**Background**

A maker of painting lines sprays large pipes, tanks and frames in solvent paint booths. Painters now reach into these workpieces by hand, in vapour and overspray. The maker needs a floor-standing six-axis spray painting robot arm that carries an automatic spray gun along and round the work. Its control cabinet stands outside the booth. About 100 robots a year are planned.

**Goals**

- Reach 2.1 m from the vertical turning axis to the wrist, at 0.8 m above the floor.
- Payload 10 kg, gun and hoses included, with its centre up to 150 mm beside the tool axis and 150 mm in front of the tool face.
- Joint speeds, from the floor up: 120, 120, 150, 360, 360 and 450°/s.
- At least 280° of sweep about the vertical axis.
- Wrist, without gun and hoses, passes through a gap 210 mm wide.
- Nozzle returns to a taught point within ±1 mm.

**Constraints**

- The booth is an explosive atmosphere, Zone 1. All electrical equipment in it must meet IEC 60079.
- The plant can supply 150 l/min of clean, dry air, besides what the gun uses.
- Sealing to IP65 against overspray and cleaning.
- Tool face to ISO 9409-1-50-4-M6.
- Three hoses of up to 10 mm outside diameter run to the gun: paint at 150 bar, atomising air and trigger air.
- Fixed to a concrete floor within 1,100 x 700 mm.
- The arm, without whatever it stands on, is lifted by a 250 kg hoist.
- With power off, every joint holds the arm and its payload.
- If the control fails, each main joint must be stopped within 15° past its range.

## Design

**What the gap and the vapour decide**

Two lines of the brief shape the arm: the 210 mm gap for the wrist, and the explosive atmosphere.

I first try the wrist motors in the wrist. A 400 W servo with brake and encoder is 120 mm long and its planetary reducer 84 mm. That is 204 mm for one drive, before housing or gears, and the wrist would need protecting against explosion too. So the three wrist motors go into the elbow and drive through three nested tubes. The forearm is then an 80 mm tube with nothing electrical inside.

For protection I weigh flameproof motors against ordinary servos in purged housings. Two of the wrist drives stand 66 mm apart and are 60 mm square, which leaves 6 mm for two flameproof walls. Purging wins: base, shoulder, lower arm and elbow become airtight rooms.

The elbow motor could stay at the shoulder and work through a parallel link. That adds pivots in the overspray and limits the swing. At the elbow it weighs 6.7 kg and costs the shoulder 6.7 x 9.81 x 1.0 = 66 N m. I accept that and need no link.

**Lengths and main drives**

The lower arm is 1,000 mm long. The forearm runs 990 mm from the elbow axis, 85 mm above it. The shoulder axis stands 135 mm ahead of the waist and 775 mm above the floor. The elbow stops 10° short of straight, but the 85 mm offset wins back about half of that: 1,992 + 135 = 2,127 mm of reach.

For the stretched arm I estimate 33 kg of lower arm at 0.5 m, 28 kg of elbow at 1.05 m, 8 kg of forearm at 1.6 m, 3 kg of wrist at 2.0 m and the payload at 2.26 m. Together that is about 860 N m at the shoulder.

| Axis | Motor, ratio | Speed | Rated torque | Reducer rating |
|---|---|---|---|---|
| Waist | 2 kW, 150 | 120°/s | 750 N m | 980 N m |
| Shoulder | 3 kW, 150 | 120°/s | 1,150 N m | 1,200 N m |
| Elbow | 1.5 kW, 120 | 150°/s | 450 N m | 450 N m |
| Roll, bend | 400 W, 50 | 360°/s | 50 N m | 40 N m, before a 2:1 spur pair |
| Tool | 200 W, 40 | 450°/s | 20 N m | 40 N m |

The shoulder holds 860 N m on 1,150, so I leave out a balancer. The elbow holds about 210 N m on 450. The waist carries no weight in torque, only inertia, about 150 kg m² stretched. Its 1,875 N m peak gives 12.5 rad/s² on that, so full speed comes in about 0.2 s with the motor's rotor added.

The main reducers are cycloidal, with output bearings that carry the next link. The waist's is hollow, because the leads have to turn 320° with the arm; outside, their loop would sweep the booth. Its motor stands 75 mm off the axis and drives it through a 3:1 spur pair.

At the shoulder's 2,875 N m peak, nine M12 screws on a 140 mm circle hold the lower arm by friction: 2,875 / 0.07 / (9 x 0.15) = 30 kN each, where an M12 of class 12.9 gives about 70.

The lower arm is a cored A356 box, 86 mm thick with 8 mm walls. Where it is 138 mm deep, the same peak bends it to 2,875,000 / 119,000 = 24 MPa, where sand-cast A356 bears about 50 in fatigue. Stiffness and casting set the wall, not strength.

**A wrist turned from 800 mm away**

The forearm tube gives roll and runs on two preloaded taper roller bearings in the elbow's collar. Inside it a 35 x 3 tube gives bend, and inside that a 22 x 3 tube turns the tool. Mitre gears take both round the corners.

I put the head beside the forearm rather than in a fork. A fork needs a bearing and a cheek on both sides of the head; beside it, one crossed roller bearing carries the head. The wrist measures 187 mm across. The tool axis then lies 105 mm off the roll axis, which the control must handle.

The payload's worst levers are 150 mm at the tool axis (15 N m), 267 mm at bend (26 N m) and 337 mm at roll (33 N m, and about 4 more for the head). Rated torques are 20, 50 and 50 N m. The torque in the bend tube also reacts on the roll drive. With the tool straight ahead and the payload out to the side, the two add up: 98 x (0.255 + 0.221) = 47 N m, or about 51 with the head.

The price is twist. At 20 N m the inner tube winds up 20,000 x 688 / (80,000 x 16,560) = 0.0104 rad, or 0.6°. At the 3 N m or so that painting asks, it is 0.1°. A fatter tube has no room, since only 1.5 mm is left round it at the rear.

The two inner tubes are located at the wrist and float at the elbow with 1.5 mm of end room, so their length tolerances don't load the gears.

**One air path, one harness**

Air enters at the base and passes shoulder, lower arm and elbow in series, through two airtight conduits that swivel on the shoulder and elbow axes. All of it leaves the elbow through a flow switch, with a pressure switch on the same room. Both sit on the last room, so they prove the whole path. Power comes only after four minutes above 90 l/min: 360 l through about 48 l, or 7.5 changes, where pressurised enclosures need five. The flow is 120 l/min.

Thirteen leads take this path, and four of them end in the shoulder. At the waist they fill 41% of a 34 mm bush. Between clips they twist 160° in 580 mm there, or 276° a metre, so I buy cable good for 360°. The switches and the trigger valve stand outside, and are bought as intrinsically safe and encapsulated types.

The three hoses stay outside, in 22 mm clips along arm and forearm. Three 10 mm hoses need 21.6 mm.

**Making a hundred a year**

Housings and covers are sand castings: cored shapes, moderate numbers. That asks for 1.5° of draft on most walls, 3 mm of stock on machined faces and generous blends. Every casting that swings is A356. The base is ductile iron, since its weight loads no motor and it carries the waist's stop lug.

Shafts and tube ends are turned. The tubes are welded to their ends first and the seats ground afterwards, which takes out the distortion. Spur gears are hobbed from 16MnCr5, case-hardened and ground in the bore. The mitres are bought lapped in pairs and set with shims. The stand is S235: a 400 mm square column between two plates.

Base, turntable and shoulder go together first, then the lower arm. Forearm and wrist are built on a bench. The elbow is hoisted on, the leads are pulled in, and the wrist motors are plugged in front of the elbow's window before the forearm slides home. Large covers open the shoulder and elbow for service. The encoders draw what they need to count turns from the shaft's own motion, since battery cells would stay live without air.

**Against the brief**

- Reach: met, 2,127 mm at 0.775 m height and practically the same at 0.8 m.
- Payload: met on static torque. In its worst pose the roll drive holds about 51 N m, which through its ratio of 50 takes 51 / 50 = 1.02 N m of the motor's rated 1.27. The 50 N m in the table is what losses leave for turning, and a short peak covers the way out of that pose. The drives' short peaks exceed the rating of every reducer but the tool's; the elbow's gets 2.5 x 450 = 1,125 N m on 450. The reducers' makers must confirm that they bear these peaks, or the drives' current limits must come down; then to be tested.
- Speeds: met for each joint alone, since the motors' 3,000 rpm, or 18,000°/s, divided by the table's ratios gives the speeds asked for. Motor 5 also turns with roll, and motor 6 with roll and bend, so the wrist joints can't all run at full speed when their motions add. The control has to share it out.
- Sweep: met, 320°.
- Wrist gap: met, 187 mm.
- Repeatability: missed on the sum of its play, and the weakest point; to be tested. Play at the nozzle is about 0.9 mm from the tool axis, 0.8 from bend and 0.8 from roll. If all three add up, that is ±1.25 mm, before any play in the main reducers. The gun's weight usually holds the flanks to one side. Roll and bend need spur gears with ground teeth, matched to 0.02 mm of backlash instead of about 0.06: with the nozzle 420 and 332 mm from these axes and wheels of 44 mm pitch radius, that takes out 0.04 x (420 + 332) / 44 = 0.7 mm of the 2.5. Whether they run free both warm and cold, and the sum with the main reducers, have to be worked out.
- IEC 60079: missed. The connector's hood stands outside the purged rooms, so it can't stay. The supply leads must enter through certified glands and be connected inside the purged base. Where terminals for 18 power cores, 28 signal cores and the earth find room there has to be worked out. All the rest is to be tested and certified, the encoders' counting without air included. The air needed, 120 l/min, is within supply.
- IP65: to be tested and certified.
- Tool face: met, with four M6 on a 50 mm circle, a 31.5 mm recess and a 6 mm dowel hole in a 63 mm flange.
- Hoses: met for size and route; gun, filter and paint elbow are rated 250 bar, and the paint hose must be bought to match.
- Floor space: met, 980 x 600 mm. Four 22 mm holes take the anchors, whose pull in the concrete isn't shown and has to be worked out.
- Hoist: met, about 192 kg, with four M12 threads in the foot for eye bolts.
- Holding without power: every motor has a spring-applied brake; to be tested with payload.
- Overrun: missed. Polyurethane buffers meet the three main joints 0.5 to 1.5° outside their ranges. The waist brings 150 x 2.09² / 2 = 330 J, and its motor's rotor adds to that, while its buffer is chosen for 320 J. Arm and payload alone bring 123 x 2.09² / 2 = 270 J to the shoulder's buffer, chosen for 300 J, and 22 x 2.62² / 2 = 75 J to the elbow's, chosen for 100 J. All three joints need larger buffers, chosen for arm, rotor, weight and what the motor still pushes; they may cost a few degrees of range. Their sizes, and the strength of the stops behind them, have to be worked out and then tested.

**Open points**

- The model that follows doesn't yet have the ground spur gears, larger buffers and glands.
- Buffers, glands and the anchors' pull hold up its release, since people could be hurt. The spur gears and the reducers' peaks must be settled before parts are ordered.

design.py (build123d, millimetres) builds the pieces and their assembly, and ends with product, the parts list, where each made piece names the folder of its shop programs. Its other words: bodies: what moves as one, the first standing still; joins: how the copies of a body hold; joints: a tree, each at 0 in the pose drawn; loops: pins that close a linkage; couples: gears, screws, belts and cables; cables: drawn only; order: each copy with the way it comes from, and how far; show: about six seconds of the product at work; stands: false if it is held, hung or bolted down; mounted: what a wall, door or bench holds; yearly: how many are made in a year; spec: the ratings, loads, sizes and flows of such a product; drives: what moves each axis; tools: tool points with their payload; tolerances: datums, sizes and fits that matter, by piece. Part 1 of 5:

FILE: design.py
"""Six-axis spray painting robot: 2.1 m reach, 10 kg, all motors enclosed, offset wrist driven from the elbow."""

import functools
import math
from bisect import bisect
from itertools import accumulate
from typing import NamedTuple

from build123d import *


POINT = 140  # of carbide drills


class Holes(NamedTuple):
    """A set of like holes: their mouths, the way they run, and how they are finished (drilled, tapped or reamed)."""
    spots: list
    way: tuple
    d: float
    depth: float
    kind: str = "drilled"
    through: bool = False
    counterbore: tuple = ()
    countersink: float = 0
    fine: float = 0
    point: float = POINT

    @property
    def pitch(self):
        return self.fine or COARSE[self.d]

    @property
    def core(self):
        return round(self.d - self.pitch + 0.01, 1) if self.kind == "tapped" else self.d

    @property
    def drilled(self):
        return self.depth + (2 * self.pitch if self.kind == "tapped" and not self.through else 0)


def polar(radius, angle):
    return radius * math.cos(math.radians(angle)), radius * math.sin(math.radians(angle))


def circle_of(pcd, count, z, first=0, centre=(0, 0)):
    return [(centre[0] + x, centre[1] + y, z) for x, y in (polar(pcd / 2, first + 360 * k / count) for k in range(count))]


def level(spots, z):
    return [(p[0], p[1], z) for p in spots]


def rectangle(x0, x1, y0, y1, r):
    return [(x0, y0, r), (x1, y0, r), (x1, y1, r), (x0, y1, r)]


def radial(angle, radius, across, z, centre=(0, 0)):
    (x, y), (u, v) = polar(radius, angle), polar(across, angle + 90)
    return centre[0] + x + u, centre[1] + y + v, z


def into(angle, radius, z, d, depth, kind="drilled", through=False, centre=(0, 0), **more):
    """One hole that runs toward an axis along z."""
    return Holes([radial(angle, radius, 0, z, centre)], (*polar(-1, angle), 0), d, depth, kind, through, **more)


def dimple(angle, radius, z, centre=(0, 0)):
    """A zero mark: an axis is at zero when its two dimples stand in line."""
    return into(angle, radius, z, 3, 1.5, centre=centre, point=118)


def grease_hole(angle, radius, z, end, centre=(0, 0)):
    """An M10 x 1 port, and the way that runs on from it to the radius end."""
    deep = 11
    if radius - end < 1.5 * deep:
        return [into(angle, radius, z, 10, radius - end, "tapped", True, centre, fine=1)]
    return [into(angle, radius, z, 10, deep, "tapped", centre=centre, fine=1), into(angle, radius - deep, z, 6, radius - deep - end, centre=centre, point=118)]


class Buffer(NamedTuple):
    """A polyurethane buffer on a stud."""
    d: float
    high: float
    stud: int
    length: float

    def thread(self, angle, radius, across, side, z):
        """Its hole, where its face stands that far across a radial line and its foot lies to that side."""
        return Holes([radial(angle, radius, across + side * self.high, z)], (*polar(side, angle + 90), 0), self.stud, self.length + 0.5, "tapped")


class Clip(NamedTuple):
    """A rubber-lined P-clip, DIN 3016: its bore and width, from its screw to its middle, and the screw."""
    bore: float
    wide: float
    reach: float
    screw: int

    @property
    def rise(self):
        """Its middle above its seat."""
        return self.bore / 2 + 2.3


UP, DOWN = (0, 0, 1), (0, 0, -1)
COARSE = {3: 0.5, 4: 0.7, 5: 0.8, 6: 1.0, 8: 1.25, 10: 1.5, 12: 1.75, 16: 2.0, 20: 2.5}  # ISO 261 pitches
CLEAR = {3: 3.4, 4: 4.5, 5: 5.5, 6: 6.6, 8: 9, 10: 11, 12: 13.5, 16: 18}  # ISO 273 holes
CAP_HEAD = {3: (5.5, 2.5), 4: (7, 3), 5: (8.5, 4), 6: (10, 5), 8: (13, 6), 10: (16, 8), 12: (18, 10), 16: (24, 14)}  # ISO 4762 head and key
KEYWAY = {5: (3, 2.3), 6: (3.5, 2.8), 8: (4, 3.3)}  # DIN 6885 depths in shaft and hub
KEYWAY_CORNER = 2  # of the open keyways, which take square-ended keys
DRAFT = 1.5  # on sand castings
BLEND = 6  # fillet where cast shapes meet
STOCK = 3  # on cast faces that are machined
LEAD = 0.5  # lead-in chamfer
EDGE_BREAK = 0.4  # on cut edges that a hand meets; not drawn
FIT = 0.04  # a pilot or spigot is this much under its bore
SHRINK, PRESS = 0.03, 0.02  # the ground bore of a large and of a small gear is this much under its seat, so that it has no play
DIAMOND_GRIP = 0.01  # a diamond pin's shank is m6 and is pressed to the floor of its hole; the piece over it keeps it in
DIAMOND_LAND, DIAMOND_FLANK, DIAMOND_PLAY, DIAMOND_UNDERCUT = 0.25, 30, 0.01, 1  # head of a diamond pin, as DIN 6321 C, g6, with lands of this part of its size; its relieved sides face the pilot or round dowel that it works with
SHIM = 0.5  # DIN 988, behind each mitre gear; its thickness is chosen to set the mesh
CLAMP_GAP = 0.1  # a shaft or housing ends this short of the ring or plate that its screws clamp
FLOAT = 1.5  # end room of the drive tubes at the elbow; their lengths and the forearm's add up to within 0.9
PURGE_PORT, PURGE_BORE, PURGE_STUD = (20, 1.5), 12, 8  # M20 thread of the flow switch and of the outlet valve on it
G_QUARTER = (13.16, 1.337)  # ISO 228 G1/4
CONDUIT, GLAND, GLAND_BORE, GLAND_PAD = 28.5, (32, 1.5), 23, 50  # airtight conduit of size 23, its M32 fitting, the fitting's bore and boss
BUFFER, LARGE_BUFFER = Buffer(40, 30, 8, 10), Buffer(50, 40, 10, 15)  # they take 320 J on axis 1, 100 J on axis 3 and 300 J on axis 2
GASKET, GASKET_SET = 1, 0.8  # free and squeezed
O_RING, O_GROOVE = 2, (2.65, 1.6)  # cord; width and depth of its groove
HOSE_CLIP, CLIP_LEG = Clip(22, 12, 16, 5), 1.8
TRUNK_CLIP, HARNESS_CLIP = Clip(29, 15, 24, 6), Clip(19, 15, 19, 6)  # their linings squeeze the 13 leads on both sides of axis 1, and the 9 on both sides of axes 2 and 3
LONG_SPACER, SHORT_SPACER, SPACER_STUD = 60, 25, 8  # hexagon pillars that carry these clips

# Axes
FOOT_Z = 275  # top of the pedestal
AXIS2_AHEAD, AXIS2_UP = 135, 500
LOWER_ARM = 1000
FOREARM_UP = 85  # axis 4 above axis 3
FOREARM = 990  # axis 3 to axis 5, along axis 4
WRIST_OFFSET = 105  # axis 6 beside axis 4
FLANGE_Z = 71  # axis 5 to the tool face
WAIST_POSE, LEAN, DIP = 13.5, 17, 33  # base against the arm's plane, lower arm from upright, forearm below level
WAIST_RANGE, BACK_RANGE, FORWARD_RANGE, ELBOW_RANGE = 160, 70, 110, 80  # from the base's length, from upright and from square
WAIST_OVERRUN, OVERRUN = 0.5, 1.5  # the buffers of axis 1, and those of axes 2 and 3, are met this far outside the range


class Servo(NamedTuple):
    """A flanged AC servo, IEC 60072 face: square, corner circle, pilot, bolt circle, bolt, flange thickness, shaft, its length, key, then the lengths of stator, brake and encoder."""
    frame: float
    corner: float
    pilot: float
    pcd: float
    bolt: int
    flange: float
    shaft: float
    reach: float
    key: int
    stator: float
    brake: float
    encoder: float


WAIST_MOTOR = Servo(100, 130, 95, 115, 8, 10, 19, 40, 6, 130, 40, 30)  # 2 kW
SHOULDER_MOTOR = Servo(130, 165, 110, 145, 8, 14, 24, 55, 8, 138, 45, 32)  # 3 kW
ELBOW_MOTOR = WAIST_MOTOR._replace(stator=110)  # 1.5 kW
WRIST_MOTOR = Servo(60, 80, 50, 70, 5, 8, 14, 30, 5, 70, 28, 22)  # 400 W
TOOL_MOTOR = WRIST_MOTOR._replace(stator=52)  # 200 W
MOTOR_PILOT = 3  # height of a motor's pilot


class Cycloid(NamedTuple):
    """A cycloidal reducer, z = 0 at its flange's seat: flange, its thickness and bolts, pilot and its depth, output, its face and bolts, the output's pilot, the bore for the input, and the radius and angles of the grease holes through the output."""
    flange: float
    thick: float
    pcd: float
    bolt: int
    pilot: float
    sunk: float
    output: float
    face: float
    out_pcd: float
    out_bolt: int
    spigot: float
    bore: float
    grease_r: float
    grease_angles: tuple

    def risers(self, z, centre=(0, 0), turn=0):
        """The grease holes in the face that the output is bolted to."""
        return [radial(a + turn, self.grease_r, 0, z, centre) for a in self.grease_angles]


WAIST_REDUCER = Cycloid(230, 20, 212, 10, 194, 12, 176, 68, 140, 12, 70, 72, 53, (-134, -107))  # hollow
SHOULDER_REDUCER = Cycloid(221, 18, 202, 10, 182, 46, 168, 32, 140, 12, 60, 40, 50, (140,))
ELBOW_REDUCER = Cycloid(150, 14, 138, 6, 126, 40, 116, 23, 94, 10, 50, 34, 34, (60,))
CASE_BOLTS, OUTPUT_BOLTS, OUTPUT_SPIGOT, OUTPUT_TAPPED = 12, 9, 4, 22
OUTPUT_DOWEL, RISER, GALLERY = (8, 11, 180), 4, (3, 13)  # the dowel that clocks each output: size, depth and angle; a grease hole; depth and length of the relief on a case's pilot, where the grease leaves
PLANET_D, PLANET_LENGTH, PLANET_ADAPTER, PLANET_PILOT, PLANET_PCD, PLANET_SHAFT, PLANET_REACH = 60, 84, 24, 40, 52, 16, 35  # size 60 planetary reducer
PLANET_SHOULDER, PLANET_KEY = 4, 5  # a pinion stops on this shoulder

# Pedestal
PLATE, TOP_THICK = 20, 19.5  # the top plate is ground flat after welding
FLOOR_OUTLINE = [(-490, -350, 10), (490, -350, 10), (490, 180, 10), (400, 250, 10), (-400, 250, 10), (-490, 180, 10)]
ANCHORS = Holes([(x, y, PLATE) for x in (-440, 440) for y in (-300, 140)] + [(0, 0, PLATE)], DOWN, 22, PLATE, through=True)  # the middle one vents the column
COLUMN, COLUMN_WALL, COLUMN_CORNER = 400, 10, 15
COLUMN_HEIGHT = FOOT_Z - PLATE - TOP_THICK
TOP_OUTLINE = rectangle(-250, 300, -260, 260, 10)
FOOT_SPOTS = [(x, y) for x in (-150, 150) for y in (-150, 150)]
TOP_THREADS = Holes(level(FOOT_SPOTS, TOP_THICK), DOWN, 16, TOP_THICK, "tapped", True)
TOP_DOWELS = Holes([(-115, y, TOP_THICK) for y in (-165, 165)], DOWN, 12, 15, "reamed")

# Base: z = 0 at its foot, +x to the rear
FOOT, FOOT_THICK, FOOT_SEAT, BASE_WALL = 370, 21, 19, 9
NECK_D, NECK_TOP, NECK_BORE = 270, 242, 240
SHELF, SHELF_TOP = rectangle(-92, 120, -167, 167, 16), 112
BUTTRESS = ((-191, 80), 192, (60, 12))  # its slope's front and half width at the foot, height, lean of front and sides
BUTTRESS_TOE, BUTTRESS_KNEE = -177, 25  # the slope ends in an upright toe, over a round knee
LEDGE, LEDGE_TOP = rectangle(100, 244, -105, 105, 5), 29  # a rib along the foot of the rear box
BOX_HALF, BOX_END, TUNNEL_TOP, BOX_TOP, BOX_STEP = 97, 257, 150, 184, (174, 211)
STOP_LUG, STOP_LUG_TOP = rectangle(145, 236, -26, 26, 8), 236
STOP_RIB, STOP_RIB_TOP = rectangle(110, 160, -16, 16, 4), 192  # ties the lug to the neck, under the pointer's way
SKIRT_Z = 245  # underside of the turntable
DECK_TOP = SKIRT_Z - WAIST_REDUCER.face
DECK_UNDER, DECK_PAD = DECK_TOP - 20, 184
WAIST_SEAL = (WAIST_REDUCER.flange, 250, 10)
FOOT_HOLES = Holes(level(FOOT_SPOTS, FOOT_THICK), DOWN, CLEAR[16], FOOT_THICK, through=True, counterbore=(34, FOOT_THICK - FOOT_SEAT))
FOOT_DOWELS = Holes(level(TOP_DOWELS.spots, 0), UP, TOP_DOWELS.d, FOOT_THICK, "reamed", True)
EYE_THREADS = Holes([(x, s * y, 0) for x, y in ((-152, 108), (169, 124)) for s in (-1, 1)], UP, 12, FOOT_THICK, "tapped", True)  # for the eye bolts that the folded arm is lifted by
DECK_TURN = 20  # of the reducer's output on the deck
DECK_HOLES = Holes(circle_of(WAIST_REDUCER.out_pcd, OUTPUT_BOLTS, DECK_UNDER, DECK_TURN), UP, CLEAR[12], DECK_TOP - DECK_UNDER, through=True)
DECK_DOWEL = Holes(circle_of(WAIST_REDUCER.out_pcd, 1, DECK_TOP, DECK_TURN + OUTPUT_DOWEL[2]), DOWN, *OUTPUT_DOWEL[:2], "reamed")
SLEEVE_THREADS = Holes(circle_of(86, 3, DECK_UNDER, 20), UP, 5, 10, "tapped")
BASE_EARTH = Holes([(WAIST_REDUCER.out_pcd / 2, 0, DECK_UNDER)], UP, 5, 10, "tapped")
BASE_CLIP_ANGLE = DECK_TURN + 140  # between two of the deck's screws
BASE_SPACER_THREAD = Holes(circle_of(WAIST_REDUCER.out_pcd, 1, DECK_UNDER, BASE_CLIP_ANGLE), UP, TRUNK_CLIP.screw, SPACER_STUD + 2, "tapped")
DOG_FINGER, STOP_ANGLE, BUFFER1_R, BUFFER1_Z = 24, 180 - WAIST_RANGE - WAIST_OVERRUN, 163, 216  # the dog's finger, and where it meets a buffer
BUFFER1_THREADS = [BUFFER.thread(s * STOP_ANGLE, BUFFER1_R, -s * DOG_FINGER / 2, -s, BUFFER1_Z) for s in (1, -1)]
STOP_SEATS = [[(*radial(s * STOP_ANGLE, u, -s * (DOG_FINGER / 2 + BUFFER.high - t), 0)[:2], 8.5) for u, t in ((130, 0), (215, 0), (215, 36), (143, 36))] for s in (1, -1)]
STOP_SEAT_FLOOR = BUFFER1_Z - BUFFER.d / 2 - 1
GREASE_Z, GREASE_R = 166, 132.5
GREASE_PORTS, GREASE_WAYS = zip(*(grease_hole(a + DECK_TURN, GREASE_R, GREASE_Z, WAIST_REDUCER.grease_r - RISER) for a in WAIST_REDUCER.grease_angles))
GREASE_RISERS = Holes(WAIST_REDUCER.risers(DECK_TOP, turn=DECK_TURN), DOWN, RISER, DECK_TOP - GREASE_Z)
WINDOW_DEPTH = 20
WINDOW_Z, WINDOW = 109, rectangle(-68, 68, -56, 56, 12)  # in the rear face
PANEL, PANEL_THICK = rectangle(-90, 90, -73, 73, 10), 6
PANEL_SPOTS = [(x, y) for x in (-80, 0, 80) for y in (-64, 64)]
PANEL_THREADS = Holes([(BOX_END, x, WINDOW_Z + y) for x, y in PANEL_SPOTS], (-1, 0, 0), 6, 12, "tapped")
PANEL_HOLES = Holes(level(PANEL_SPOTS, PANEL_THICK), DOWN, CLEAR[6], PANEL_THICK, through=True)
SOCKET_X, SOCKET_CUTOUT, SOCKET_BOLTS = -30, (35, 82), (32, 103)  # size 16 B heavy-duty connector
SOCKET_THREADS = Holes([(SOCKET_X + i * SOCKET_BOLTS[0] / 2, j * SOCKET_BOLTS[1] / 2, PANEL_THICK) for i in (-1, 1) for j in (-1, 1)], DOWN, 4, PANEL_THICK, "tapped", True)
AIR_PORT = Holes([(16, 40, PANEL_THICK)], DOWN, G_QUARTER[0], PANEL_THICK, "tapped", True, fine=G_QUARTER[1])  # purge inlet
BOARD, BOARD_THICK, BOARD_AT, STANDOFF = (72, 100), 1.6, (28, 0), 8
BOARD_SPOTS = [(x, y) for x in (-32.5, 32.5) for y in (-46.5, 46.5)]
BOARD_LINK, BOARD_PLUGS = (-28, 2.5), [(20, 8 * k - 1) for k in range(6)]  # pin 1 of the link to the connector and of the encoders' plugs
PLUG_PITCH, PLUG_HIGH, LINK_PINS, ENCODER_PINS = 2.5, 10, 16, 7  # JST XH
BOARD_THREADS = Holes([(BOARD_AT[0] + x, BOARD_AT[1] + y, PANEL_THICK) for x, y in BOARD_SPOTS], DOWN, 3, PANEL_THICK, "tapped", True)
EARTH_BAR_X, EARTH_BAR, EARTH_WAYS = -58, (10, 90), [8 * k for k in range(-4, 5)]  # inside the panel, beside the connector: square, length and terminals
EARTH_BAR_THREADS = Holes([(EARTH_BAR_X, y, PANEL_THICK) for y in (-40, 40)], DOWN, 4, PANEL_THICK, "tapped", True)
HOOD_TOP, HOOD_GLANDS = 84, (-22, 22)
SLEEVE_D, SLEEVE_BORE, SLEEVE_FLANGE = 45, 39, (98, 4)
BUSH_BORE, BUSH_RIM, BUSH_DEEP = 34, (SLEEVE_D, 6), 12  # a plastic bush with a round mouth in each end of the sleeve
SEAL_LEAD = (0.5, 2)  # depth and length of the cone that takes a shaft into a lip seal
SLEEVE_HOLES = Holes(level(SLEEVE_THREADS.spots, -SLEEVE_FLANGE[1]), UP, CLEAR[5], SLEEVE_FLANGE[1], through=True)

# Turntable: z = 0 at its underside
TABLE_D, TABLE_THICK, TABLE_FLARE, FOOT_D = 266, 54, (34, 46), 282  # it flares between these heights to the shoulder's foot
GEAR_ROOM, SLEEVE_SEAL = (122, 36), (SLEEVE_D, 55, 7)
WAIST_MODULE, WAIST_TEETH, WAIST_PINION_TEETH, WAIST_FACE, WAIST_GEAR_Z = 1.5, 75, 25, 18, 14
WAIST_CENTRES, MOTOR1_ANGLE = WAIST_MODULE * (WAIST_TEETH + WAIST_PINION_TEETH) / 2, -50
MOTOR1_AT, PINION_ROOM = polar(WAIST_CENTRES, MOTOR1_ANGLE), 42
TABLE_SPOTS = circle_of(WAIST_REDUCER.pcd, CASE_BOLTS, 0, MOTOR1_ANGLE - 15)  # the first two lie under the motor
TABLE_THREADS = Holes(TABLE_SPOTS[:2], UP, 10, 23, "tapped")
TABLE_HOLES = Holes(TABLE_SPOTS[2:], UP, CLEAR[10], TABLE_THICK, through=True)
MOTOR1_THREADS = Holes(circle_of(WAIST_MOTOR.pcd, 4, TABLE_THICK, MOTOR1_ANGLE + 45, MOTOR1_AT), DOWN, 8, 22, "tapped")
TABLE_DOWEL_ANGLE = 40  # of the round dowel; the diamond pin stands opposite
TABLE_DOWELS = Holes(circle_of(220, 2, TABLE_THICK, TABLE_DOWEL_ANGLE), DOWN, 8, 12, "reamed")
DOG_ANGLE, POINTER_ANGLE, TABLE_FLAT, POINTER_SCREW = 180, -30, 131, (9, 12)
DOG_SEAT, DOG_FACE, DOG_WIDE, DOG_FOOT = 116, 132, 84, (2, 52)  # the dog's foot lies in a slot across the rim: floor, outer face, width, heights
DOG_PLAY = 0.3  # the foot is this much narrower than its slot
DOG_REACH, DOG_BACK, DOG_LEDGE = 180, 141, (152, 28)
DOG_HORN = [(y, s * half, r) for s in (-1, 1) for y, half, r in [(-46, DOG_FINGER / 2, 0), (-4, DOG_FINGER / 2, 10), (6, 17, 0), (DOG_FOOT[1], 17, 0)][::-s]]  # height, across
DOG_SCREWS = [(z, across) for z in (20, 41) for across in (-28, 28)]
POINTER_PROFILE = [(TABLE_FLAT, 2, 0), (135, 2, 0), (135, -30, 0), (141, -30, 0), (141, 20, 0), (162, 20, 0), (162, 28, 0), (TABLE_FLAT, 28, 0)]  # radius, height
POINTER_WIDE, FLAT_HIGH = 30, 30
ZERO_ANGLE = POINTER_ANGLE + math.degrees(POINTER_WIDE / NECK_D)  # axis 1 is at zero when the pointer's edge stands over this dimple
ZERO_MARK = dimple(ZERO_ANGLE, GREASE_R - 1, 210)
DOG_THREADS = Holes([radial(DOG_ANGLE, DOG_SEAT, across, z) for z, across in DOG_SCREWS], (*polar(-1, DOG_ANGLE), 0), 12, 22, "tapped")
POINTER_THREADS = Holes([radial(POINTER_ANGLE, TABLE_FLAT, s * POINTER_SCREW[0], POINTER_SCREW[1]) for s in (-1, 1)], (*polar(-1, POINTER_ANGLE), 0), 4, 9, "tapped")
DOG_HOLES = Holes([(DOG_FACE, *p) for p in DOG_SCREWS], (-1, 0, 0), CLEAR[12], DOG_FACE - DOG_SEAT, through=True)
POINTER_HOLES = Holes([(POINTER_PROFILE[3][0], POINTER_SCREW[1], s * POINTER_SCREW[0]) for s in (-1, 1)], (-1, 0, 0), CLEAR[4], POINTER_PROFILE[3][0] - TABLE_FLAT, through=True, counterbore=(8, 4.5))
WAIST_PINION_HUB, WAIST_BACKLASH = (33, 14), 0.1

# Shoulder: origin on axis 2, x to the rear, y up, z toward the cover
SHOULDER_RIM = [(-42, -195, 70), (276, -195, 52), (276, 183, 45), (-56, 183, 60), (-135, 72, 160), (-135, -68, 160)]
SHOULDER_TAPER = [5, 9, 36, 20, 5, 5]  # each side leans in by this toward the far wall
SHOULDER_SWELL = [0, 0, 2, 0, 0, 0]  # the top wall leans most, and is this much thicker on its outside to keep metal round the cover's threads
SHOULDER_FACE, SHOULDER_FAR, SHOULDER_WALL, SHOULDER_LIP, RIM_THICK = 143, -55, 11, 4, 8
SHOULDER_SOLE = SKIRT_Z + TABLE_THICK - AXIS2_UP
SHOULDER_FLOOR, FOOT_PAD = -168, 27
MOTOR2_SEAT, REDUCER2_SEAT, BOSS2_D, MOTOR2_PAD = -38, -103, 244, 170
COVER_SPOTS = [(-35.5, 172.5), (159, 173.5), (263.5, 152), (266.5, 66), (266.5, -53), (265.5, -153), (156, -185.5), (46, -185.5), (-58.5, -156), (-125.5, -18), (-103.5, 99)]
COVER_THREADS = Holes(level(COVER_SPOTS, SHOULDER_FACE), DOWN, 5, 12, "tapped")
CASE2_THREADS = Holes(circle_of(SHOULDER_REDUCER.pcd, CASE_BOLTS, REDUCER2_SEAT, 15), UP, 10, 25, "tapped")
MOTOR2_THREADS = Holes(circle_of(SHOULDER_MOTOR.pcd, 4, SHOULDER_FAR, 45), UP, 8, MOTOR2_SEAT - SHOULDER_FAR, "tapped", True)
EAR_ANGLE, EAR_R, ARM_BACK = 105, 135, (165, -70)  # the buffers of axis 2 meet an ear on the arm's hub and the arm's rear side
BACK_STOP, FORWARD_STOP = 90 - BACK_RANGE - OVERRUN, 90 + FORWARD_RANGE + OVERRUN + EAR_ANGLE
BUFFER2_Z, STOP2_TOP, STOP_PAD_RIM = -170, -197, 4
BUFFER2_THREADS = [LARGE_BUFFER.thread(BACK_STOP, *ARM_BACK, -1, BUFFER2_Z), LARGE_BUFFER.thread(FORWARD_STOP, EAR_R, 0, 1, BUFFER2_Z)]
STOP2 = [*[(*radial(FORWARD_STOP, u, LARGE_BUFFER.high, 0)[:2], r) for u, r in ((100, 5), (173, 8))], (186, -115, 12), (226, -62, 8), *[(*radial(BACK_STOP, u, ARM_BACK[1] - LARGE_BUFFER.high, 0)[:2], r) for u, r in ((197, 5), (134, 14))]]
STOP2_SPOTS, STOP2_DOWEL_SPOTS = [(143, -102), (147, -74), (173, -74), (175, -102)], [(124, -80), (207, -64)]
STOP2_THREADS = Holes(level(STOP2_SPOTS, REDUCER2_SEAT), UP, 12, 29, "tapped")
STOP2_HOLES = Holes(level(STOP2_SPOTS, STOP2_TOP), UP, CLEAR[12], REDUCER2_SEAT - STOP2_TOP, through=True)
STOP2_DOWELS = Holes(level(STOP2_DOWEL_SPOTS, REDUCER2_SEAT), UP, 12, 16, "reamed")
GREASE2 = grease_hole(90, BOSS2_D / 2 - 0.5, -67, SHOULDER_REDUCER.pilot / 2 - 1)  # outlet
MARK, MARK2 = (5, 1.5), (111.5, 125)  # width and depth of the zero grooves of axis 2; the ends of the shoulder's, which stands upright
GLAND2_THREAD = Holes([(222, -135, SHOULDER_FAR - 3)], UP, GLAND[0], 15, "tapped", True, fine=GLAND[1])
SHOULDER_CLIPS_Y, SHOULDER_INSIDE = 30, SHOULDER_FAR + SHOULDER_WALL + 1  # one clip stands on axis 1 and one over the conduit's fitting
SHOULDER_SPACER_THREADS = Holes([(x, SHOULDER_CLIPS_Y, SHOULDER_INSIDE) for x in (AXIS2_AHEAD + TRUNK_CLIP.reach, GLAND2_THREAD.spots[0][0] - HARNESS_CLIP.reach)], DOWN, TRUNK_CLIP.screw, SHOULDER_INSIDE - SHOULDER_FAR, "tapped", True)
SOLE_THREADS = Holes([(AXIS2_AHEAD + x, SHOULDER_SOLE, -y) for x, y, _ in TABLE_HOLES.spots], (0, 1, 0), 10, 19, "tapped")
SOLE_DOWELS = Holes([(AXIS2_AHEAD + x, SHOULDER_SOLE, -y) for x, y, _ in TABLE_DOWELS.spots], (0, 1, 0), 8, 12.5, "reamed")
FLOOR_WINDOW = [(*radial(MOTOR1_ANGLE, u, v, 0)[:2], r) for u, v, r in [(-28, -30, 14), (23, -30, 0), (23, -52, 14), (127, -52, 14), (127, 52, 14), (23, 52, 14), (23, 30, 0), (-28, 30, 14)]]  # about axis 1
FLOOR_WINDOW_DEPTH = 56
COVER_FLANGE, COVER_WALL, COVER_LAND = 6, 4, 16
SHOULDER_DOME = [3, 7, 11, 11, 11, 12]  # each wall of the cover's bulge leans in by this
SHOULDER_DOME_HEIGHT, SHOULDER_CROWN, DOME_EDGE = 72, [(-166, COVER_FLANGE), (30, 68), (170, 57)], 12
COVER_HOLES = Holes(level(COVER_SPOTS, COVER_FLANGE), DOWN, CLEAR[5], COVER_FLANGE, through=True, counterbore=(10, 1.5))  # spot-faced under the heads

# Lower arm: origin on axis 2, x toward the elbow, y forward, z toward the shoulder
ARM_NEAR = REDUCER2_SEAT - SHOULDER_REDUCER.face
ARM_MID, ARM_FAR, ARM_WALL, HUB_FLOOR = -183, -231, 8, 22
ARM_ROWS = [(30, -88, 96, 43), (90, -76, 88, 43), (160, -70, 80, 43), (330, -68, 70, 43), (600, -68, 58, 43), (820, -70, 48, 43), (900, -71, 46, 43), (970, -68, 56, 42)]  # along, rear, front, half thickness
ARM_FULLNESS = 7
FOOT_HUB, TOP_HUB, HUB_LAND = 210, 160, 19
PLUG_SPOTS, PLUG_BORE, PLUG_HEAD, PLUG_SEAT = [(325, 1), (821, -11)], 48, 54, -141.5
STOP3_ANGLE, STOP3_SPREAD = 115, 26.5  # the stop of axis 3 on the elbow, and its buffers' faces to each side
TOP_HUB_MARK = STOP3_ANGLE - 90
EAR_SPREAD = STOP3_SPREAD + ELBOW_RANGE + OVERRUN
EARS = [  # hub, angle of the face, outline of the gusset behind it
    ((0, 0), EAR_ANGLE, [(60, -75, 6), (153, -14, 6), (153, 0, 5), (60, 0, 6)]),
    ((LOWER_ARM, 0), TOP_HUB_MARK + EAR_SPREAD, [(50, 0, 6), (119, 0, 5), (119, 14, 6), (85, 66, 6), (50, 66, 6)]),
    ((LOWER_ARM, 0), TOP_HUB_MARK - EAR_SPREAD, [(45, -56, 6), (119, -12, 6), (119, 0, 5), (45, 0, 6)]),
]
EAR_ENDS, BACK_PAD = (-16, 37), rectangle(ARM_BACK[0] - 45, ARM_BACK[0] + 45, -90, ARM_BACK[1] + 16, 6)  # the ears' ends from the arm's middle; the wall is thicker where the buffer meets it
MARK_PAD, MARK_TOP = rectangle(122, 148, -32, 62, 8), -136  # carries the zero mark of axis 2
FOOT_HUB_HOLES = Holes(circle_of(SHOULDER_REDUCER.out_pcd, OUTPUT_BOLTS, ARM_NEAR), DOWN, CLEAR[12], HUB_FLOOR, through=True)
TOP_HUB_HOLES = Holes(circle_of(ELBOW_REDUCER.out_pcd, OUTPUT_BOLTS, ARM_NEAR, 0, (LOWER_ARM, 0)), DOWN, CLEAR[10], HUB_FLOOR, through=True)
HUB_WASHERS = {12: (13, 24, 2.5), 10: (10.5, 20, 2)}  # ISO 7089
HUBS = [(FOOT_HUB, (0, 0), SHOULDER_REDUCER), (TOP_HUB, (LOWER_ARM, 0), ELBOW_REDUCER)]
HUB_DOWELS = Holes([radial(OUTPUT_DOWEL[2], r.out_pcd / 2, 0, ARM_NEAR, at) for _, at, r in HUBS], DOWN, *OUTPUT_DOWEL[:2], "reamed")
HUB_PORTS, HUB_WAYS = zip(*(grease_hole(r.grease_angles[0], d / 2 - 1, ARM_NEAR - HUB_FLOOR / 2, r.grease_r - RISER, at) for d, at, r in HUBS))
HUB_RISERS = Holes([p for _, at, r in HUBS for p in r.risers(ARM_NEAR, at)], DOWN, RISER, HUB_FLOOR / 2)
HUB_MARK = dimple(TOP_HUB_MARK, TOP_HUB / 2, ARM_MID - 7, (LOWER_ARM, 0))
ARM_EARTH = Holes([(0, 44, ARM_NEAR - HUB_FLOOR)], UP, 5, 10, "tapped")
FOOT_CAP_THREADS = Holes(circle_of(FOOT_HUB - HUB_LAND, 6, ARM_FAR, 30), UP, 5, 18, "tapped")
TOP_CAP_THREADS = Holes(circle_of(TOP_HUB - HUB_LAND, 6, ARM_FAR, 30, (LOWER_ARM, 0)), UP, 5, 18, "tapped")
CAP_RIM, CAP_HEIGHT, CAP_TOP, CAP_SPIGOT, CAP_PLAY = 5, 14, 8, 6, 0.2
ARM_CLIP_THREADS = Holes([(x, -HOSE_CLIP.reach, ARM_FAR) for x in (260, 760)], UP, 5, 13, "tapped", True)
INNER_CLIP_SEAT, INNER_CLIP_BOSS = ARM_FAR + 23, 20  # a boss under each plug's hole carries a clip of the harness, which is fitted through that hole
INNER_CLIP_THREADS = Holes([(x, y - HARNESS_CLIP.reach / 2, INNER_CLIP_SEAT) for x, y in PLUG_SPOTS], DOWN, HARNESS_CLIP.screw, 11.5, "tapped")

# Elbow: origin on axis 3, x to the rear along the forearm, y up, z toward the cover
ELBOW_FRONT = -196
ELBOW_RIM = [(ELBOW_FRONT, 17, 8), (100, -151, 82), (67, 143, 42), (ELBOW_FRONT, 150, 8)]
ELBOW_COVER_RIM = [(ELBOW_FRONT, 17, 40), *ELBOW_RIM[1:3], (ELBOW_FRONT, 150, 24)]
ELBOW_FACE, ELBOW_FAR, ELBOW_WALL, ELBOW_LIP, ELBOW_DRAFT, FRONT_WALL = 108, -109, 9, 2, 1.1, 26
REDUCER3_SEAT = ARM_NEAR + ELBOW_REDUCER.face
MOTOR3_SEAT, BOSS3_D, BOSS3_FLAT, MOTOR3_PAD = -55, 148, 67, 133
RECESS3_FLOOR = REDUCER3_SEAT + ELBOW_REDUCER.sunk + 2
ELBOW_COVER_SPOTS = [(-168, 143), (-84.5, 140.5), (29, 137.5), (68.5, 69.5), (67, -36), (-20.5, -73), (-82, -40.5), (-170, 9.5), (-189.5, 84)]
ELBOW_COVER_THREADS = Holes(level(ELBOW_COVER_SPOTS, ELBOW_FACE), DOWN, 4, 8.5, "tapped")
CASE3_THREADS = Holes(circle_of(ELBOW_REDUCER.pcd, CASE_BOLTS, REDUCER3_SEAT, 15), UP, 6, 12.5, "tapped")
MOTOR3_THREADS = Holes(circle_of(ELBOW_MOTOR.pcd, 4, RECESS3_FLOOR, 45), UP, 8, MOTOR3_SEAT - RECESS3_FLOOR, "tapped", True)
GLAND3_THREAD = Holes([(-144, 56, ELBOW_FAR - 3)], UP, GLAND[0], 12, "tapped", True, fine=GLAND[1])
REAR_WALL = math.degrees(math.atan2(ELBOW_RIM[1][0] - ELBOW_RIM[2][0], ELBOW_RIM[2][1] - ELBOW_RIM[1][1]))  # the way that it faces
OUTLET3_THREAD = Holes([(70.8, 60, -75)], (*polar(-math.cos(math.radians(ELBOW_DRAFT)), REAR_WALL), math.sin(math.radians(ELBOW_DRAFT))), PURGE_PORT[0], ELBOW_WALL, "tapped", True, fine=PURGE_PORT[1])  # in the rear wall, farthest from the air's way in
SWITCH_THREAD = Holes([(-140, 115, ELBOW_FAR)], UP, G_QUARTER[0], ELBOW_WALL + 1, "tapped", True, (27, 2), fine=G_QUARTER[1])
ELBOW_EARTH = Holes([(-96, 4, ELBOW_FAR + ELBOW_WALL)], DOWN, 5, ELBOW_WALL, "tapped", True)
ELBOW_SPACER_THREAD, ELBOW_CLIP_ANGLE = Holes([(-124, 12, ELBOW_FAR + ELBOW_WALL)], DOWN, HARNESS_CLIP.screw, ELBOW_WALL, "tapped", True), -130
GREASE3 = grease_hole(-82, 76.8, -78, ELBOW_REDUCER.pilot / 2)  # for the nipple under the elbow
STOP3, STOP3_SEAT, STOP3_FLANGE, STOP3_TOP, BUFFER3_R, BUFFER3_Z = rectangle(85, 125, -48, 48, 6), -115, 18, -188, 103, -166  # along its own radius
STOP3_STEM = [(x, s * (x * math.tan(math.radians(STOP3_SPREAD)) - BUFFER.high / math.cos(math.radians(STOP3_SPREAD))), 0) for x, s in ((STOP3[0][0], -1), (STOP3[1][0], -1), (STOP3[1][0], 1), (STOP3[0][0], 1))]
BUFFER3_THREADS = [BUFFER.thread(s * STOP3_SPREAD, BUFFER3_R, 0, -s, BUFFER3_Z) for s in (1, -1)]
STOP3_HOLES = Holes([(x, y, STOP3_SEAT - STOP3_FLANGE) for x in (95, 115) for y in (-38, 38)], UP, CLEAR[8], STOP3_FLANGE, through=True, counterbore=(14, 8))
STOP3_DOWELS = Holes([(x, 0, STOP3_SEAT) for x in (95, 115)], DOWN, 8, 11, "reamed")
STOP3_MARK = Holes([(STOP3[0][0] + 4, 0, STOP3_TOP)], UP, HUB_MARK.d, HUB_MARK.depth)
PAD3_THREADS = Holes([radial(STOP3_ANGLE, x, y, STOP3_SEAT) for x, y, _ in STOP3_HOLES.spots], UP, 8, ELBOW_FAR + ELBOW_WALL - STOP3_SEAT, "tapped", True)
PAD3_DOWELS = STOP3_DOWELS._replace(spots=[radial(STOP3_ANGLE, *p) for p in STOP3_DOWELS.spots], way=UP)
ELBOW_COVER_FLANGE, ELBOW_COVER_LAND = 5, 12.5
ELBOW_DOME = [36, 8, 9, 14]
ELBOW_DOME_HEIGHT, ELBOW_CROWN = 86, [(-190, 11), (-60, 50), (70, 82)]
ELBOW_COVER_HOLES = Holes(level(ELBOW_COVER_SPOTS, ELBOW_COVER_FLANGE), DOWN, CLEAR[4], ELBOW_COVER_FLANGE, through=True, counterbore=(8, 1))  # spot-faced under the heads

# Wrist drive and collar: origin on axis 4 at the elbow's front, z toward the wrist, x toward the cover
WRIST_MODULE, WRIST_TEETH, WRIST_PINION_TEETH, WRIST_FACE, WRIST_BACKLASH = 2, 44, 22, 10, 0.06  # backlash of each gear as hobbed; hardening and the tight seats take up about half
WRIST_CENTRES = WRIST_MODULE * (WRIST_TEETH + WRIST_PINION_TEETH) / 2
DRIVE_ANGLES = (168, 0)  # the roll drive stands clear of the elbow's reducer, the bend drive on the cover side
DRIVE_SPOTS = [*(polar(WRIST_CENTRES, a) for a in DRIVE_ANGLES), (0, 0)]  # the tool drive is on the axis
MOTOR_PLATE, MOTOR_PLATE_THICK, PLATE_PLAY = rectangle(-99, 99, -56, 56, 12), 12, 0.1
DRIVE_WINDOW = [(-32, -32, 9), (98, -32, 9), (98, 32, 9), (-33, 32, 0), (-33, 45.5, 9), (-96.5, 45.5, 9), (-96.5, -18, 9), (-32, -18, 0)]
DRIVE_WINDOW_DEPTH = FRONT_WALL + 9
MOTOR_ROOM, CHANNEL_ENDS, CHANNEL_CORNER = 2, (-150, 28), 27  # the roll motor slides into a milled channel between the reducer's boss and the top wall, with this room at each side
CHANNEL_Y, CHANNEL_HALF = FOREARM_UP + DRIVE_SPOTS[0][1], WRIST_MOTOR.frame / 2 + MOTOR_ROOM
CHANNEL, CHANNEL_FLOOR = rectangle(*CHANNEL_ENDS, CHANNEL_Y - CHANNEL_HALF, CHANNEL_Y + CHANNEL_HALF, CHANNEL_CORNER), DRIVE_SPOTS[0][0] - CHANNEL_HALF
COLLAR_SPOTS = [(-28, 48), (38, 45), (-38, -45), (38, -45)]
COLLAR_SEAT, COLLAR_LENGTH, NOSE_LENGTH, COLLAR_D = 16, 97, 44, (95, 89)
NOSE_ROWS = [(-STOCK, -106, 105.5, -66, 64, 7.6), (8, -104, 102, -64.5, 62.5, 7), (20, -102, 92, -63, 61, 6), (34, -99, 72, -58, 57, 5), (NOSE_LENGTH, -84, 51, -50, 50, 3)]  # along, far, near, below, above, fullness
COLLAR_HOLES = Holes(level(COLLAR_SPOTS, 0), UP, CLEAR[8], COLLAR_SEAT, through=True)
COLLAR_SCALLOPS = Holes(level(COLLAR_SPOTS, NOSE_LENGTH + 3), DOWN, 14, NOSE_LENGTH + 3 - COLLAR_SEAT, "flat")
FRONT_THREADS = Holes([(ELBOW_FRONT + MOTOR_PLATE_THICK, FOREARM_UP + y, x) for x, y in COLLAR_SPOTS], (1, 0, 0), 8, 23, "tapped")
PLATE_DOWEL_SPOTS = [(-72, -42), (72, -42)]
COLLAR_DOWELS = Holes(level(PLATE_DOWEL_SPOTS, 0), UP, 6, 10, "reamed")
PLATE_DOWELS = Holes(level(PLATE_DOWEL_SPOTS, 0), DOWN, 6, MOTOR_PLATE_THICK, "reamed", True)
PLATE_HOLES = Holes(level(COLLAR_SPOTS, 0), DOWN, CLEAR[8], MOTOR_PLATE_THICK, through=True)
PLANET_HOLES = Holes([p for at in DRIVE_SPOTS for p in circle_of(PLANET_PCD, 4, 0, 45, at)], DOWN, CLEAR[5], MOTOR_PLATE_THICK, through=True, counterbore=(9.5, 6))
PLATE_THREADS = Holes([(-55, -43, 0), (55, -43, 0), (58, 44, 0)], UP, 6, 12.5, "tapped")  # hold the motor plate on the collar, so that the forearm is one unit
PLATE_SCREW_HOLES = Holes(level(PLATE_THREADS.spots, -MOTOR_PLATE_THICK), UP, CLEAR[6], MOTOR_PLATE_THICK, through=True, counterbore=(11, 6.5))
KEY_PORT = into(90, MOTOR_PLATE[2][1] - PLATE_PLAY, -MOTOR_PLATE_THICK / 2, 8, 11, "tapped")  # a key reaches the tool drive's set screw through it; then it is plugged
KEY_WAY = KEY_PORT._replace(d=KEY_PORT.core, depth=MOTOR_PLATE[2][1] - PLANET_PILOT / 2, kind="drilled", through=True)
WHEEL_ROOM, PINION_POCKETS, TIP_ROOM = (94, 30), ((51, 30), (51, 14)), (24, 24.5)
ROLL_BEARING, ROLL_BEARINGS_Z, ROLL_SEAL, ROLL_SHOULDER = (55, 80, 17), (31, 70), (68, 80, 8), 72  # tapered rollers, back to back
ROLL_WHEEL_Z, BEND_WHEEL_Z, WRIST_PINION_HUB = 18, 2, 28
ROLL_NUT, NUT_PITCH, NUT_RELIEF, ROLL_SPACER = 80, 1, (53.4, 2), 62  # the nut clamps wheel, cones and spacer; the spacer is ground to preload the pair
TUBE_D, TUBE_WALL, WELD_PLAY = 80, 3, 0.1
SPINDLE_END, TUBE_START, WELD_SPIGOT, SPINDLE_BORE, SPIGOT_BORE = 13, 120, 18, 39, 68
LOCK_PCD, LOCK_SCREW = 68, (4, 8)  # two set screws reach through the nut into the keyed wheel; a pair of holes lines up every 9 degrees, 0.025 of the thread
LOCK_THREADS = Holes(circle_of(LOCK_PCD, 8, SPINDLE_END), UP, LOCK_SCREW[0], ROLL_WHEEL_Z - SPINDLE_END, "tapped", True)
LOCK_HOLES = Holes(circle_of(LOCK_PCD, 10, 0, 90), UP, LOCK_SCREW[0] + 0.1, LOCK_SCREW[1] - LOCK_THREADS.depth)  # in the wheel's back
NUT_HOLES = Holes(circle_of(LOCK_PCD, 2, SPINDLE_END, 22.5), UP, 5, LOCK_THREADS.depth, through=True)  # for a pin spanner
WRIST_Z = FOREARM + ELBOW_FRONT
COLLAR_CLIP_Z, TUBE_CLIP_Z, VALVE_Z, VALVE_SCREWS, VALVE_HIGH = 66, 465, 575, 30, 24
CLIP_ANGLE = 107  # the screw stands beside the hoses, on the far side
BARREL_START = NOSE_LENGTH - 6
COLLAR_SLOPE = math.atan((COLLAR_D[0] - COLLAR_D[1]) / 2 / (COLLAR_LENGTH + STOCK - BARREL_START))
COLLAR_CLIP_R = COLLAR_D[0] / 2 - (COLLAR_CLIP_Z - BARREL_START) * math.tan(COLLAR_SLOPE)
COLLAR_CLIP_THREAD = into(CLIP_ANGLE, COLLAR_CLIP_R, COLLAR_CLIP_Z, 5, COLLAR_CLIP_R - ROLL_SHOULDER / 2, "tapped", True)._replace(way=(*polar(-math.cos(COLLAR_SLOPE), CLIP_ANGLE), -math.sin(COLLAR_SLOPE)))
COLLAR_PORTS = [*grease_hole(270, 46.5, 59, ROLL_SHOULDER / 2), *grease_hole(90, 61.7, 15, WHEEL_ROOM[0] / 2)]  # in between the bearings, out from the wheels' room
COLLAR_MARK, SPINDLE_MARK = dimple(180, 45, COLLAR_LENGTH - 6), dimple(180, TUBE_D / 2, COLLAR_LENGTH + 6)
CLIP_THREAD = into(CLIP_ANGLE, TUBE_D / 2, TUBE_CLIP_Z - TUBE_START, 5, TUBE_WALL, "tapped", True)
VALVE_THREADS = [into(90, TUBE_D / 2, VALVE_Z + s * VALVE_SCREWS / 2 - TUBE_START, 4, TUBE_WALL, "tapped", True) for s in (-1, 1)]

# Wrist: sizes along each shaft from the point where its mitre gears' axes meet
MITRE_MODULE, MITRE_BACKLASH = 2, 0.01  # of each gear, lapped in pairs
BIG_MITRE = dict(teeth=33, face=10, bore=40, front=28.5, back=44, hub=54, boss=46)  # back is the shoulder behind its shim; the rim under the toe is 1.3 tooth depths
SMALL_MITRE = dict(teeth=20, face=9, bore=15, front=12, back=26, hub=24, boss=20)
BIG_SHIM, SMALL_SHIM = (BIG_MITRE["bore"], 50, SHIM), (SMALL_MITRE["bore"], 21, SHIM)
TUBE_BEARING, MITRE_BEARING, SHAFT_BEARING, OUTER_SHORT = (30, 42, 7), (40, 62, 12), (15, 28, 20), 1  # the middle tube's rear and front; needles and balls, whose outer ring is this much shorter at each end
HOLLOW_END, HOLLOW_BORE, STUB_END, SHAFT_COLLAR = 26, 25, 12.5, 19
SQUARE, MITRE_WASHER = 12, (16, 1.2)  # a small mitre gear is pressed on a square and centred by its round corners
SQUARE_PLAY = 0.06  # of the inner tube's ground square in its reducer's hollow shaft, which is DIN 79 H11 and drawn at the middle of that band
MITRE_FLATS = 36  # a large mitre gear is shrunk on and driven by two flats, so that nothing notches its rim
WHEEL_KEY = (8, 7, 12)  # DIN 6885 B: width, height, length
TWO_KEYS = (0, 180)  # on the hollow shafts, whose wall takes no deeper key
BEND_HUB_Z = 1

BEND_KEYS, ROLL_KEYS = (TUBE_BEARING[0], WHEEL_KEY, BEND_HUB_Z), (ROLL_BEARING[0], WHEEL_KEY, ROLL_WHEEL_Z + 0.5)  # shaft, key, where it starts
STUB_THREAD = Holes([(0, 0, STUB_END)], UP, 4, 11, "tapped")
MIDDLE_D, INNER_D, DRIVE_WALL, MIDDLE_START, MIDDLE_WELD, INNER_WELD, DRIVE_SPIGOT = 35, 22, 3, 49, 80, 66, 15
REAR_APEX, REAR_BORE = -26, (18, 17)  # the inner tube's rear end mirrors its front end about this; the middle tube's bore under its rear keys, and where that ends
NECK_SPIGOT, NECK_BORE_D, NECK_END, TUBE_END, NECK_SCREW = 70, 56, 112, 134, 98
WRIST_D, WRIST_FACE_Z, WRIST_ROOM, WRIST_FLOOR = 102, 60, 72, -36
WRIST_ROWS = [(-51, -51, 51, -45, 47, 3.2), (12, -51, 51, -45, 47, 3.2), (55, -49, 49, -44, 45, 2.6), (88, -43, 43, -42.5, 42.5, 2.1), (NECK_END + STOCK, -40.5, 40.5, -40.5, 40.5, 2)]  # along, below, above, far, near, fullness
BEND_BEARING, BEND_SEAL, RETAINER_THICK = (50, 80, 13), (60, 72, 7), 8
RETAINER_THREADS = Holes(circle_of(90, 6, WRIST_FACE_Z, 30), DOWN, 4, 9.5, "tapped")
RETAINER_HOLES = Holes(level(RETAINER_THREADS.spots, RETAINER_THICK), DOWN, CLEAR[4], RETAINER_THICK, through=True, counterbore=(8, 4.4))
NECK_ANGLES, NECK_R = (90, 150, 210, 270), 41.3  # screws of the wrist's neck, round from the cover side
NECK_FLOOR = 18
NECK_HOLES = [Holes([(NECK_SCREW, -polar(NECK_R, a)[1], polar(NECK_R, a)[0])], (0, polar(1, a)[1], -polar(1, a)[0]), CLEAR[5], NECK_R - NECK_SPIGOT / 2, through=True, countersink=11.2) for a in NECK_ANGLES]
NECK_THREADS = [into(a, NECK_SPIGOT / 2, NECK_SCREW, 5, (NECK_SPIGOT - NECK_BORE_D) / 2, "tapped", True) for a in NECK_ANGLES]
WRIST_PORTS = [*grease_hole(180, WRIST_D / 2 + 0.5, 38, WRIST_ROOM / 2), Holes([(0, 0, WRIST_ROWS[0][3])], UP, 10, WRIST_FLOOR - WRIST_ROWS[0][3], "tapped", True, fine=1)]
RETAINER_MARK = dimple(0, WRIST_D / 2 + 0.5, RETAINER_THICK / 2)
BEND_NOSE, HEAD_PCD, HEAD_HUB = 34, 42, 54  # a hardened ring on the head's hub runs in the seal
BEND_RING = RETAINER_THICK + 1
HEAD_THREADS = Holes(circle_of(HEAD_PCD, 8, WRIST_FACE_Z, 22.5), DOWN, 4, 11, "tapped")
BEND_DOWEL = Holes(circle_of(HEAD_PCD, 1, WRIST_FACE_Z), DOWN, 4, 8, "reamed")

# Wrist head: origin where axes 5 and 6 meet, y up along axis 6, z away from the forearm
HEAD_SOLE, HEAD_HUB_Z, HEAD_ROOM, HEAD_FLOOR, HEAD_CAP_Z = 48, WRIST_FACE_Z - WRIST_OFFSET, 52, -30, 33
HEAD_ROWS = [(-HEAD_SOLE - STOCK, -34, 34, -34, 34, 2), (-36, -40, 40, -34.5, 35.5, 2.3), (-16, -50, 50, -35, 37, 3), (-4, -52, 52, -35, 37, 3.2), (52, -52, 52, -35, 37, 3.2)]  # along, two sides, far, near, fullness
HEAD_HOLES = Holes(level(HEAD_THREADS.spots, HEAD_HUB_Z), UP, CLEAR[4], HEAD_FLOOR - HEAD_HUB_Z, through=True)
HEAD_DOWEL = Holes(level(BEND_DOWEL.spots, HEAD_HUB_Z), UP, 4, 6.5, "reamed")
HEAD_CAP, CAP_PRESS, HEAD_CROWN_R = (58, 4, 7), 0.07, 51.6  # rim, its height, depth of the spigot; the spigot is this tight; the head's top
HEAD_GREASE, HEAD_MARK = grease_hole(90, HEAD_CROWN_R, 0, HEAD_ROOM / 2 - 1), dimple(90, HEAD_CROWN_R, -14)
PULLER_THREAD = Holes([(0, 0, HEAD_CAP[1])], DOWN, 10, HEAD_CAP[1] + HEAD_CAP[2], "tapped", True, fine=1)  # takes a grease plug, or a slide hammer to draw the cap
TOOL_BEARING, TOOL_SEAL, TOOL_SHOULDER, FLANGE_CAP = (30, 47, 9), (35, 45, 7), 44, (69, 65, 8)
INNER_SHIM, OUTER_SHIM = (TOOL_BEARING[0], TOOL_SEAL[0], SHIM), (41, TOOL_BEARING[1], SHIM)  # the matched pair is up to 0.5 narrow; each shim is chosen, 0.5 to 1, to stand CLAMP_GAP proud of spindle or head
TOOL_BEARINGS_Z = HEAD_SOLE - SHIM - 2 * TOOL_BEARING[2]
FLANGE_CAP_SPOTS = circle_of(56, 6, FLANGE_CAP[2], 30)
FLANGE_CAP_HOLES = Holes(FLANGE_CAP_SPOTS, DOWN, CLEAR[3], FLANGE_CAP[2], through=True, counterbore=(6, 3.4))
SOLE_CAP_THREADS = Holes([(x, -HEAD_SOLE, y) for x, y, _ in FLANGE_CAP_SPOTS], (0, 1, 0), 3, 8.5, "tapped")
FLANGE_D, FLANGE_THICK, FLANGE_RECESS, FLANGE_PCD, FLANGE_PILOT = 63, 14, (31.5, 6), 50, (12, 4)  # ISO 9409-1-50-4-M6
FLANGE_CAP_MARK, FLANGE_MARK = dimple(0, sum(FLANGE_CAP[:2]) / 4, FLANGE_CAP[2] / 2), dimple(0, FLANGE_D / 2, FLANGE_Z - FLANGE_THICK + 3)
FLANGE_THREADS = Holes(circle_of(FLANGE_PCD, 4, FLANGE_Z, 45), DOWN, 6, FLANGE_THICK, "tapped", True)
FLANGE_DOWEL = Holes(circle_of(FLANGE_PCD, 1, FLANGE_Z, 0), DOWN, 6, 8, "reamed")
SPINDLE_THREADS = Holes(circle_of(21, 4, HEAD_SOLE, 0), DOWN, 4, 10, "tapped")
SPINDLE_DOWEL_ANGLE = 45
SPINDLE_DOWEL = Holes(circle_of(21, 1, HEAD_SOLE, SPINDLE_DOWEL_ANGLE), DOWN, 4, 8, "reamed")
CLOCKING_HOLE = Holes(SPINDLE_DOWEL.spots, UP, 4, 6.5, "reamed")
FLANGE_HOLES = Holes(level(SPINDLE_THREADS.spots, FLANGE_Z - FLANGE_RECESS[1]), DOWN, CLEAR[4], FLANGE_Z - FLANGE_RECESS[1] - HEAD_SOLE, through=True, counterbore=(8, 5))

# Gun: on axis 6, z down, -x the way it sprays
GUN_PLATE_Z, GUN_PLATE_THICK, GUN_AXIS_Z, NOZZLE_X, GUN_BODY = 149, 8, 105, -315, (-285, -225, 44)
BRACKET_ROWS = [(FLANGE_Z - 7, -32, 32, 32, 2), (78, -33, 31, 31.5, 2), (94, -42, 24, 29, 2.2), (122, -63, -10, 25, 2.6), (GUN_PLATE_Z + STOCK, -86, -44, 21, 3)]  # along, front, rear, half width, fullness
BRACKET_SEAT, BRACKET_SPIGOT = 84, 4
BRACKET_HOLES = Holes(level(FLANGE_THREADS.spots, FLANGE_Z), UP, CLEAR[6], BRACKET_SEAT - FLANGE_Z, through=True)
BRACKET_SCALLOPS = Holes(level(FLANGE_THREADS.spots, GUN_PLATE_Z), DOWN, 13, GUN_PLATE_Z - BRACKET_SEAT, "flat")
BRACKET_DOWEL = FLANGE_DOWEL._replace(way=UP, depth=6)
BRACKET_THREADS = Holes([(-64, y, GUN_PLATE_Z) for y in (-9, 9)], DOWN, 6, 14, "tapped")
GUN_SPOTS = [(-270, 0), (-238, 0)]
GUN_PLATE = rectangle(-284, -44, -24, 24, 6)
GUN_PLATE_HOLES = Holes(level(GUN_SPOTS + BRACKET_THREADS.spots, GUN_PLATE_THICK), DOWN, CLEAR[6], GUN_PLATE_THICK, through=True)
HOSE_D, TRIGGER_D, GUN_INLET_X = 10, 6, -91


# ---- Shapes that many pieces share


def rim_of(corners):
    """Lines and arcs round a polygon whose corners (x, y, radius) are rounded, as (start, middle or None, end)."""
    bends = []
    for before, (x, y, r), after in zip(corners[-1:] + corners[:-1], corners, corners[1:] + corners[:1]):
        p = Vector(x, y)
        u, v = (Vector(*before[:2]) - p).normalized(), (Vector(*after[:2]) - p).normalized()
        half = math.radians(u.get_angle(v)) / 2
        bends.append((p + u * (r / math.tan(half)), p + (u + v).normalized() * (r / math.sin(half) - r) if r else None, p + v * (r / math.tan(half))))
    return [part for bend, following in zip(bends, bends[1:] + bends[:1]) for part in ([bend] if bend[1] is not None else []) + [(bend[2], None, following[0])]]


def outline(corners, z=0):
    edges = [Edge.make_line(a, b) if m is None else Edge.make_three_point_arc(a, m, b) for a, m, b in rim_of(corners)]
    return Face(Wire(edges)).translate((0, 0, z))


def inset(corners, by):
    """The rounded polygon (counter-clockwise) moved inward; by is one distance, or one for the side after each corner."""
    by = by if isinstance(by, list) else [by] * len(corners)
    sides = [(Vector(*b[:2]) - Vector(*a[:2])).normalized() for a, b in zip(corners, corners[1:] + corners[:1])]
    moved = []
    for k, (x, y, r) in enumerate(corners):
        u, v = sides[k - 1], sides[k]
        turn = u.cross(v).Z
        shift = (v * by[k - 1] - u * by[k]) / turn
        moved.append((x + shift.X, y + shift.Y, max(r - math.copysign(1, turn) * min(by[k - 1], by[k]), min(r, 2))))
    return moved


def lean(height, draft=DRAFT):
    return abs(height) * math.tan(math.radians(draft))


def frustum(near, far):
    """The solid between two polygons whose sides are parallel."""
    sides = [[near[k - 1], near[k], far[k], far[k - 1]] for k in range(len(near))]
    return Solid(Shell([Face(Wire.make_polygon(points)) for points in (near, far, *sides)]))


def tub(corners, z0, z1, taper=None, edge=0, draft=DRAFT):
    """A drafted block from an outline at z0 to z1, where its rim is rounded by edge; taper gives each side's own lean over that height."""
    if taper:
        near, far = ([Vector(x, y, z) for x, y, _ in c] for c, z in ((corners, z0), (inset(corners, taper), z1)))
        solid = frustum(near, far)
        for a, b, (_, _, r) in zip(near, far, corners):
            solid = solid.fillet(r, [min(solid.edges(), key=lambda e: (e.center() - (a + b) / 2).length)])
    else:
        solid = prism(corners, z0, z1)
        solid = solid.draft([f for f in solid.faces() if abs(f.normal_at().Z) < 0.5], Plane((0, 0, z0), z_dir=(0, 0, z1 - z0)), draft)
    return solid.fillet(edge, [e for e in solid.edges() if abs(e.center().Z - z1) < 1e-3]) if edge else solid


def prism(corners, z0, z1):
    return Solid.extrude(outline(corners, z0), (0, 0, z1 - z0))


def half_section(profile):
    """The face of a turned shape from its (diameter, z) points, or (diameter, z, radius) where a corner is rounded."""
    return Plane.XZ * outline([(p[0] / 2, p[1], p[2] if len(p) > 2 else 0) for p in profile])


def turned(profile, at=(0, 0)):
    return Solid.revolve(half_section(profile), 360, Axis.Z).translate((*at[:2], 0))


def rod(d, z0, z1, at=(0, 0)):
    return Solid.make_cylinder(d / 2, abs(z1 - z0), Plane((*at[:2], min(z0, z1))))


def boss(d, z0, z1, at=(0, 0), edge=2, draft=DRAFT):
    """A drafted round boss, d across at its root z0."""
    return turned([(0, z0), (d, z0), (d - 2 * lean(z1 - z0, draft), z1, edge), (0, z1)], at)


def seat(d, z0, z1, at=(0, 0)):
    """A bore with a lead-in at its mouth z0, open for the stock before it."""
    way = math.copysign(1, z1 - z0)
    return turned([(0, z0 - way * 2 * STOCK), (d + 2 * LEAD, z0 - way * 2 * STOCK), (d + 2 * LEAD, z0), (d, z0 + way * LEAD), (d, z1), (0, z1)], at)


def beyond(origin, way, size=3000):
    """All that lies past a face."""
    return Solid.make_box(size, size, size, Plane(origin, z_dir=way).shift_origin(Plane(origin, z_dir=way).from_local_coords((-size / 2, -size / 2, 0))))
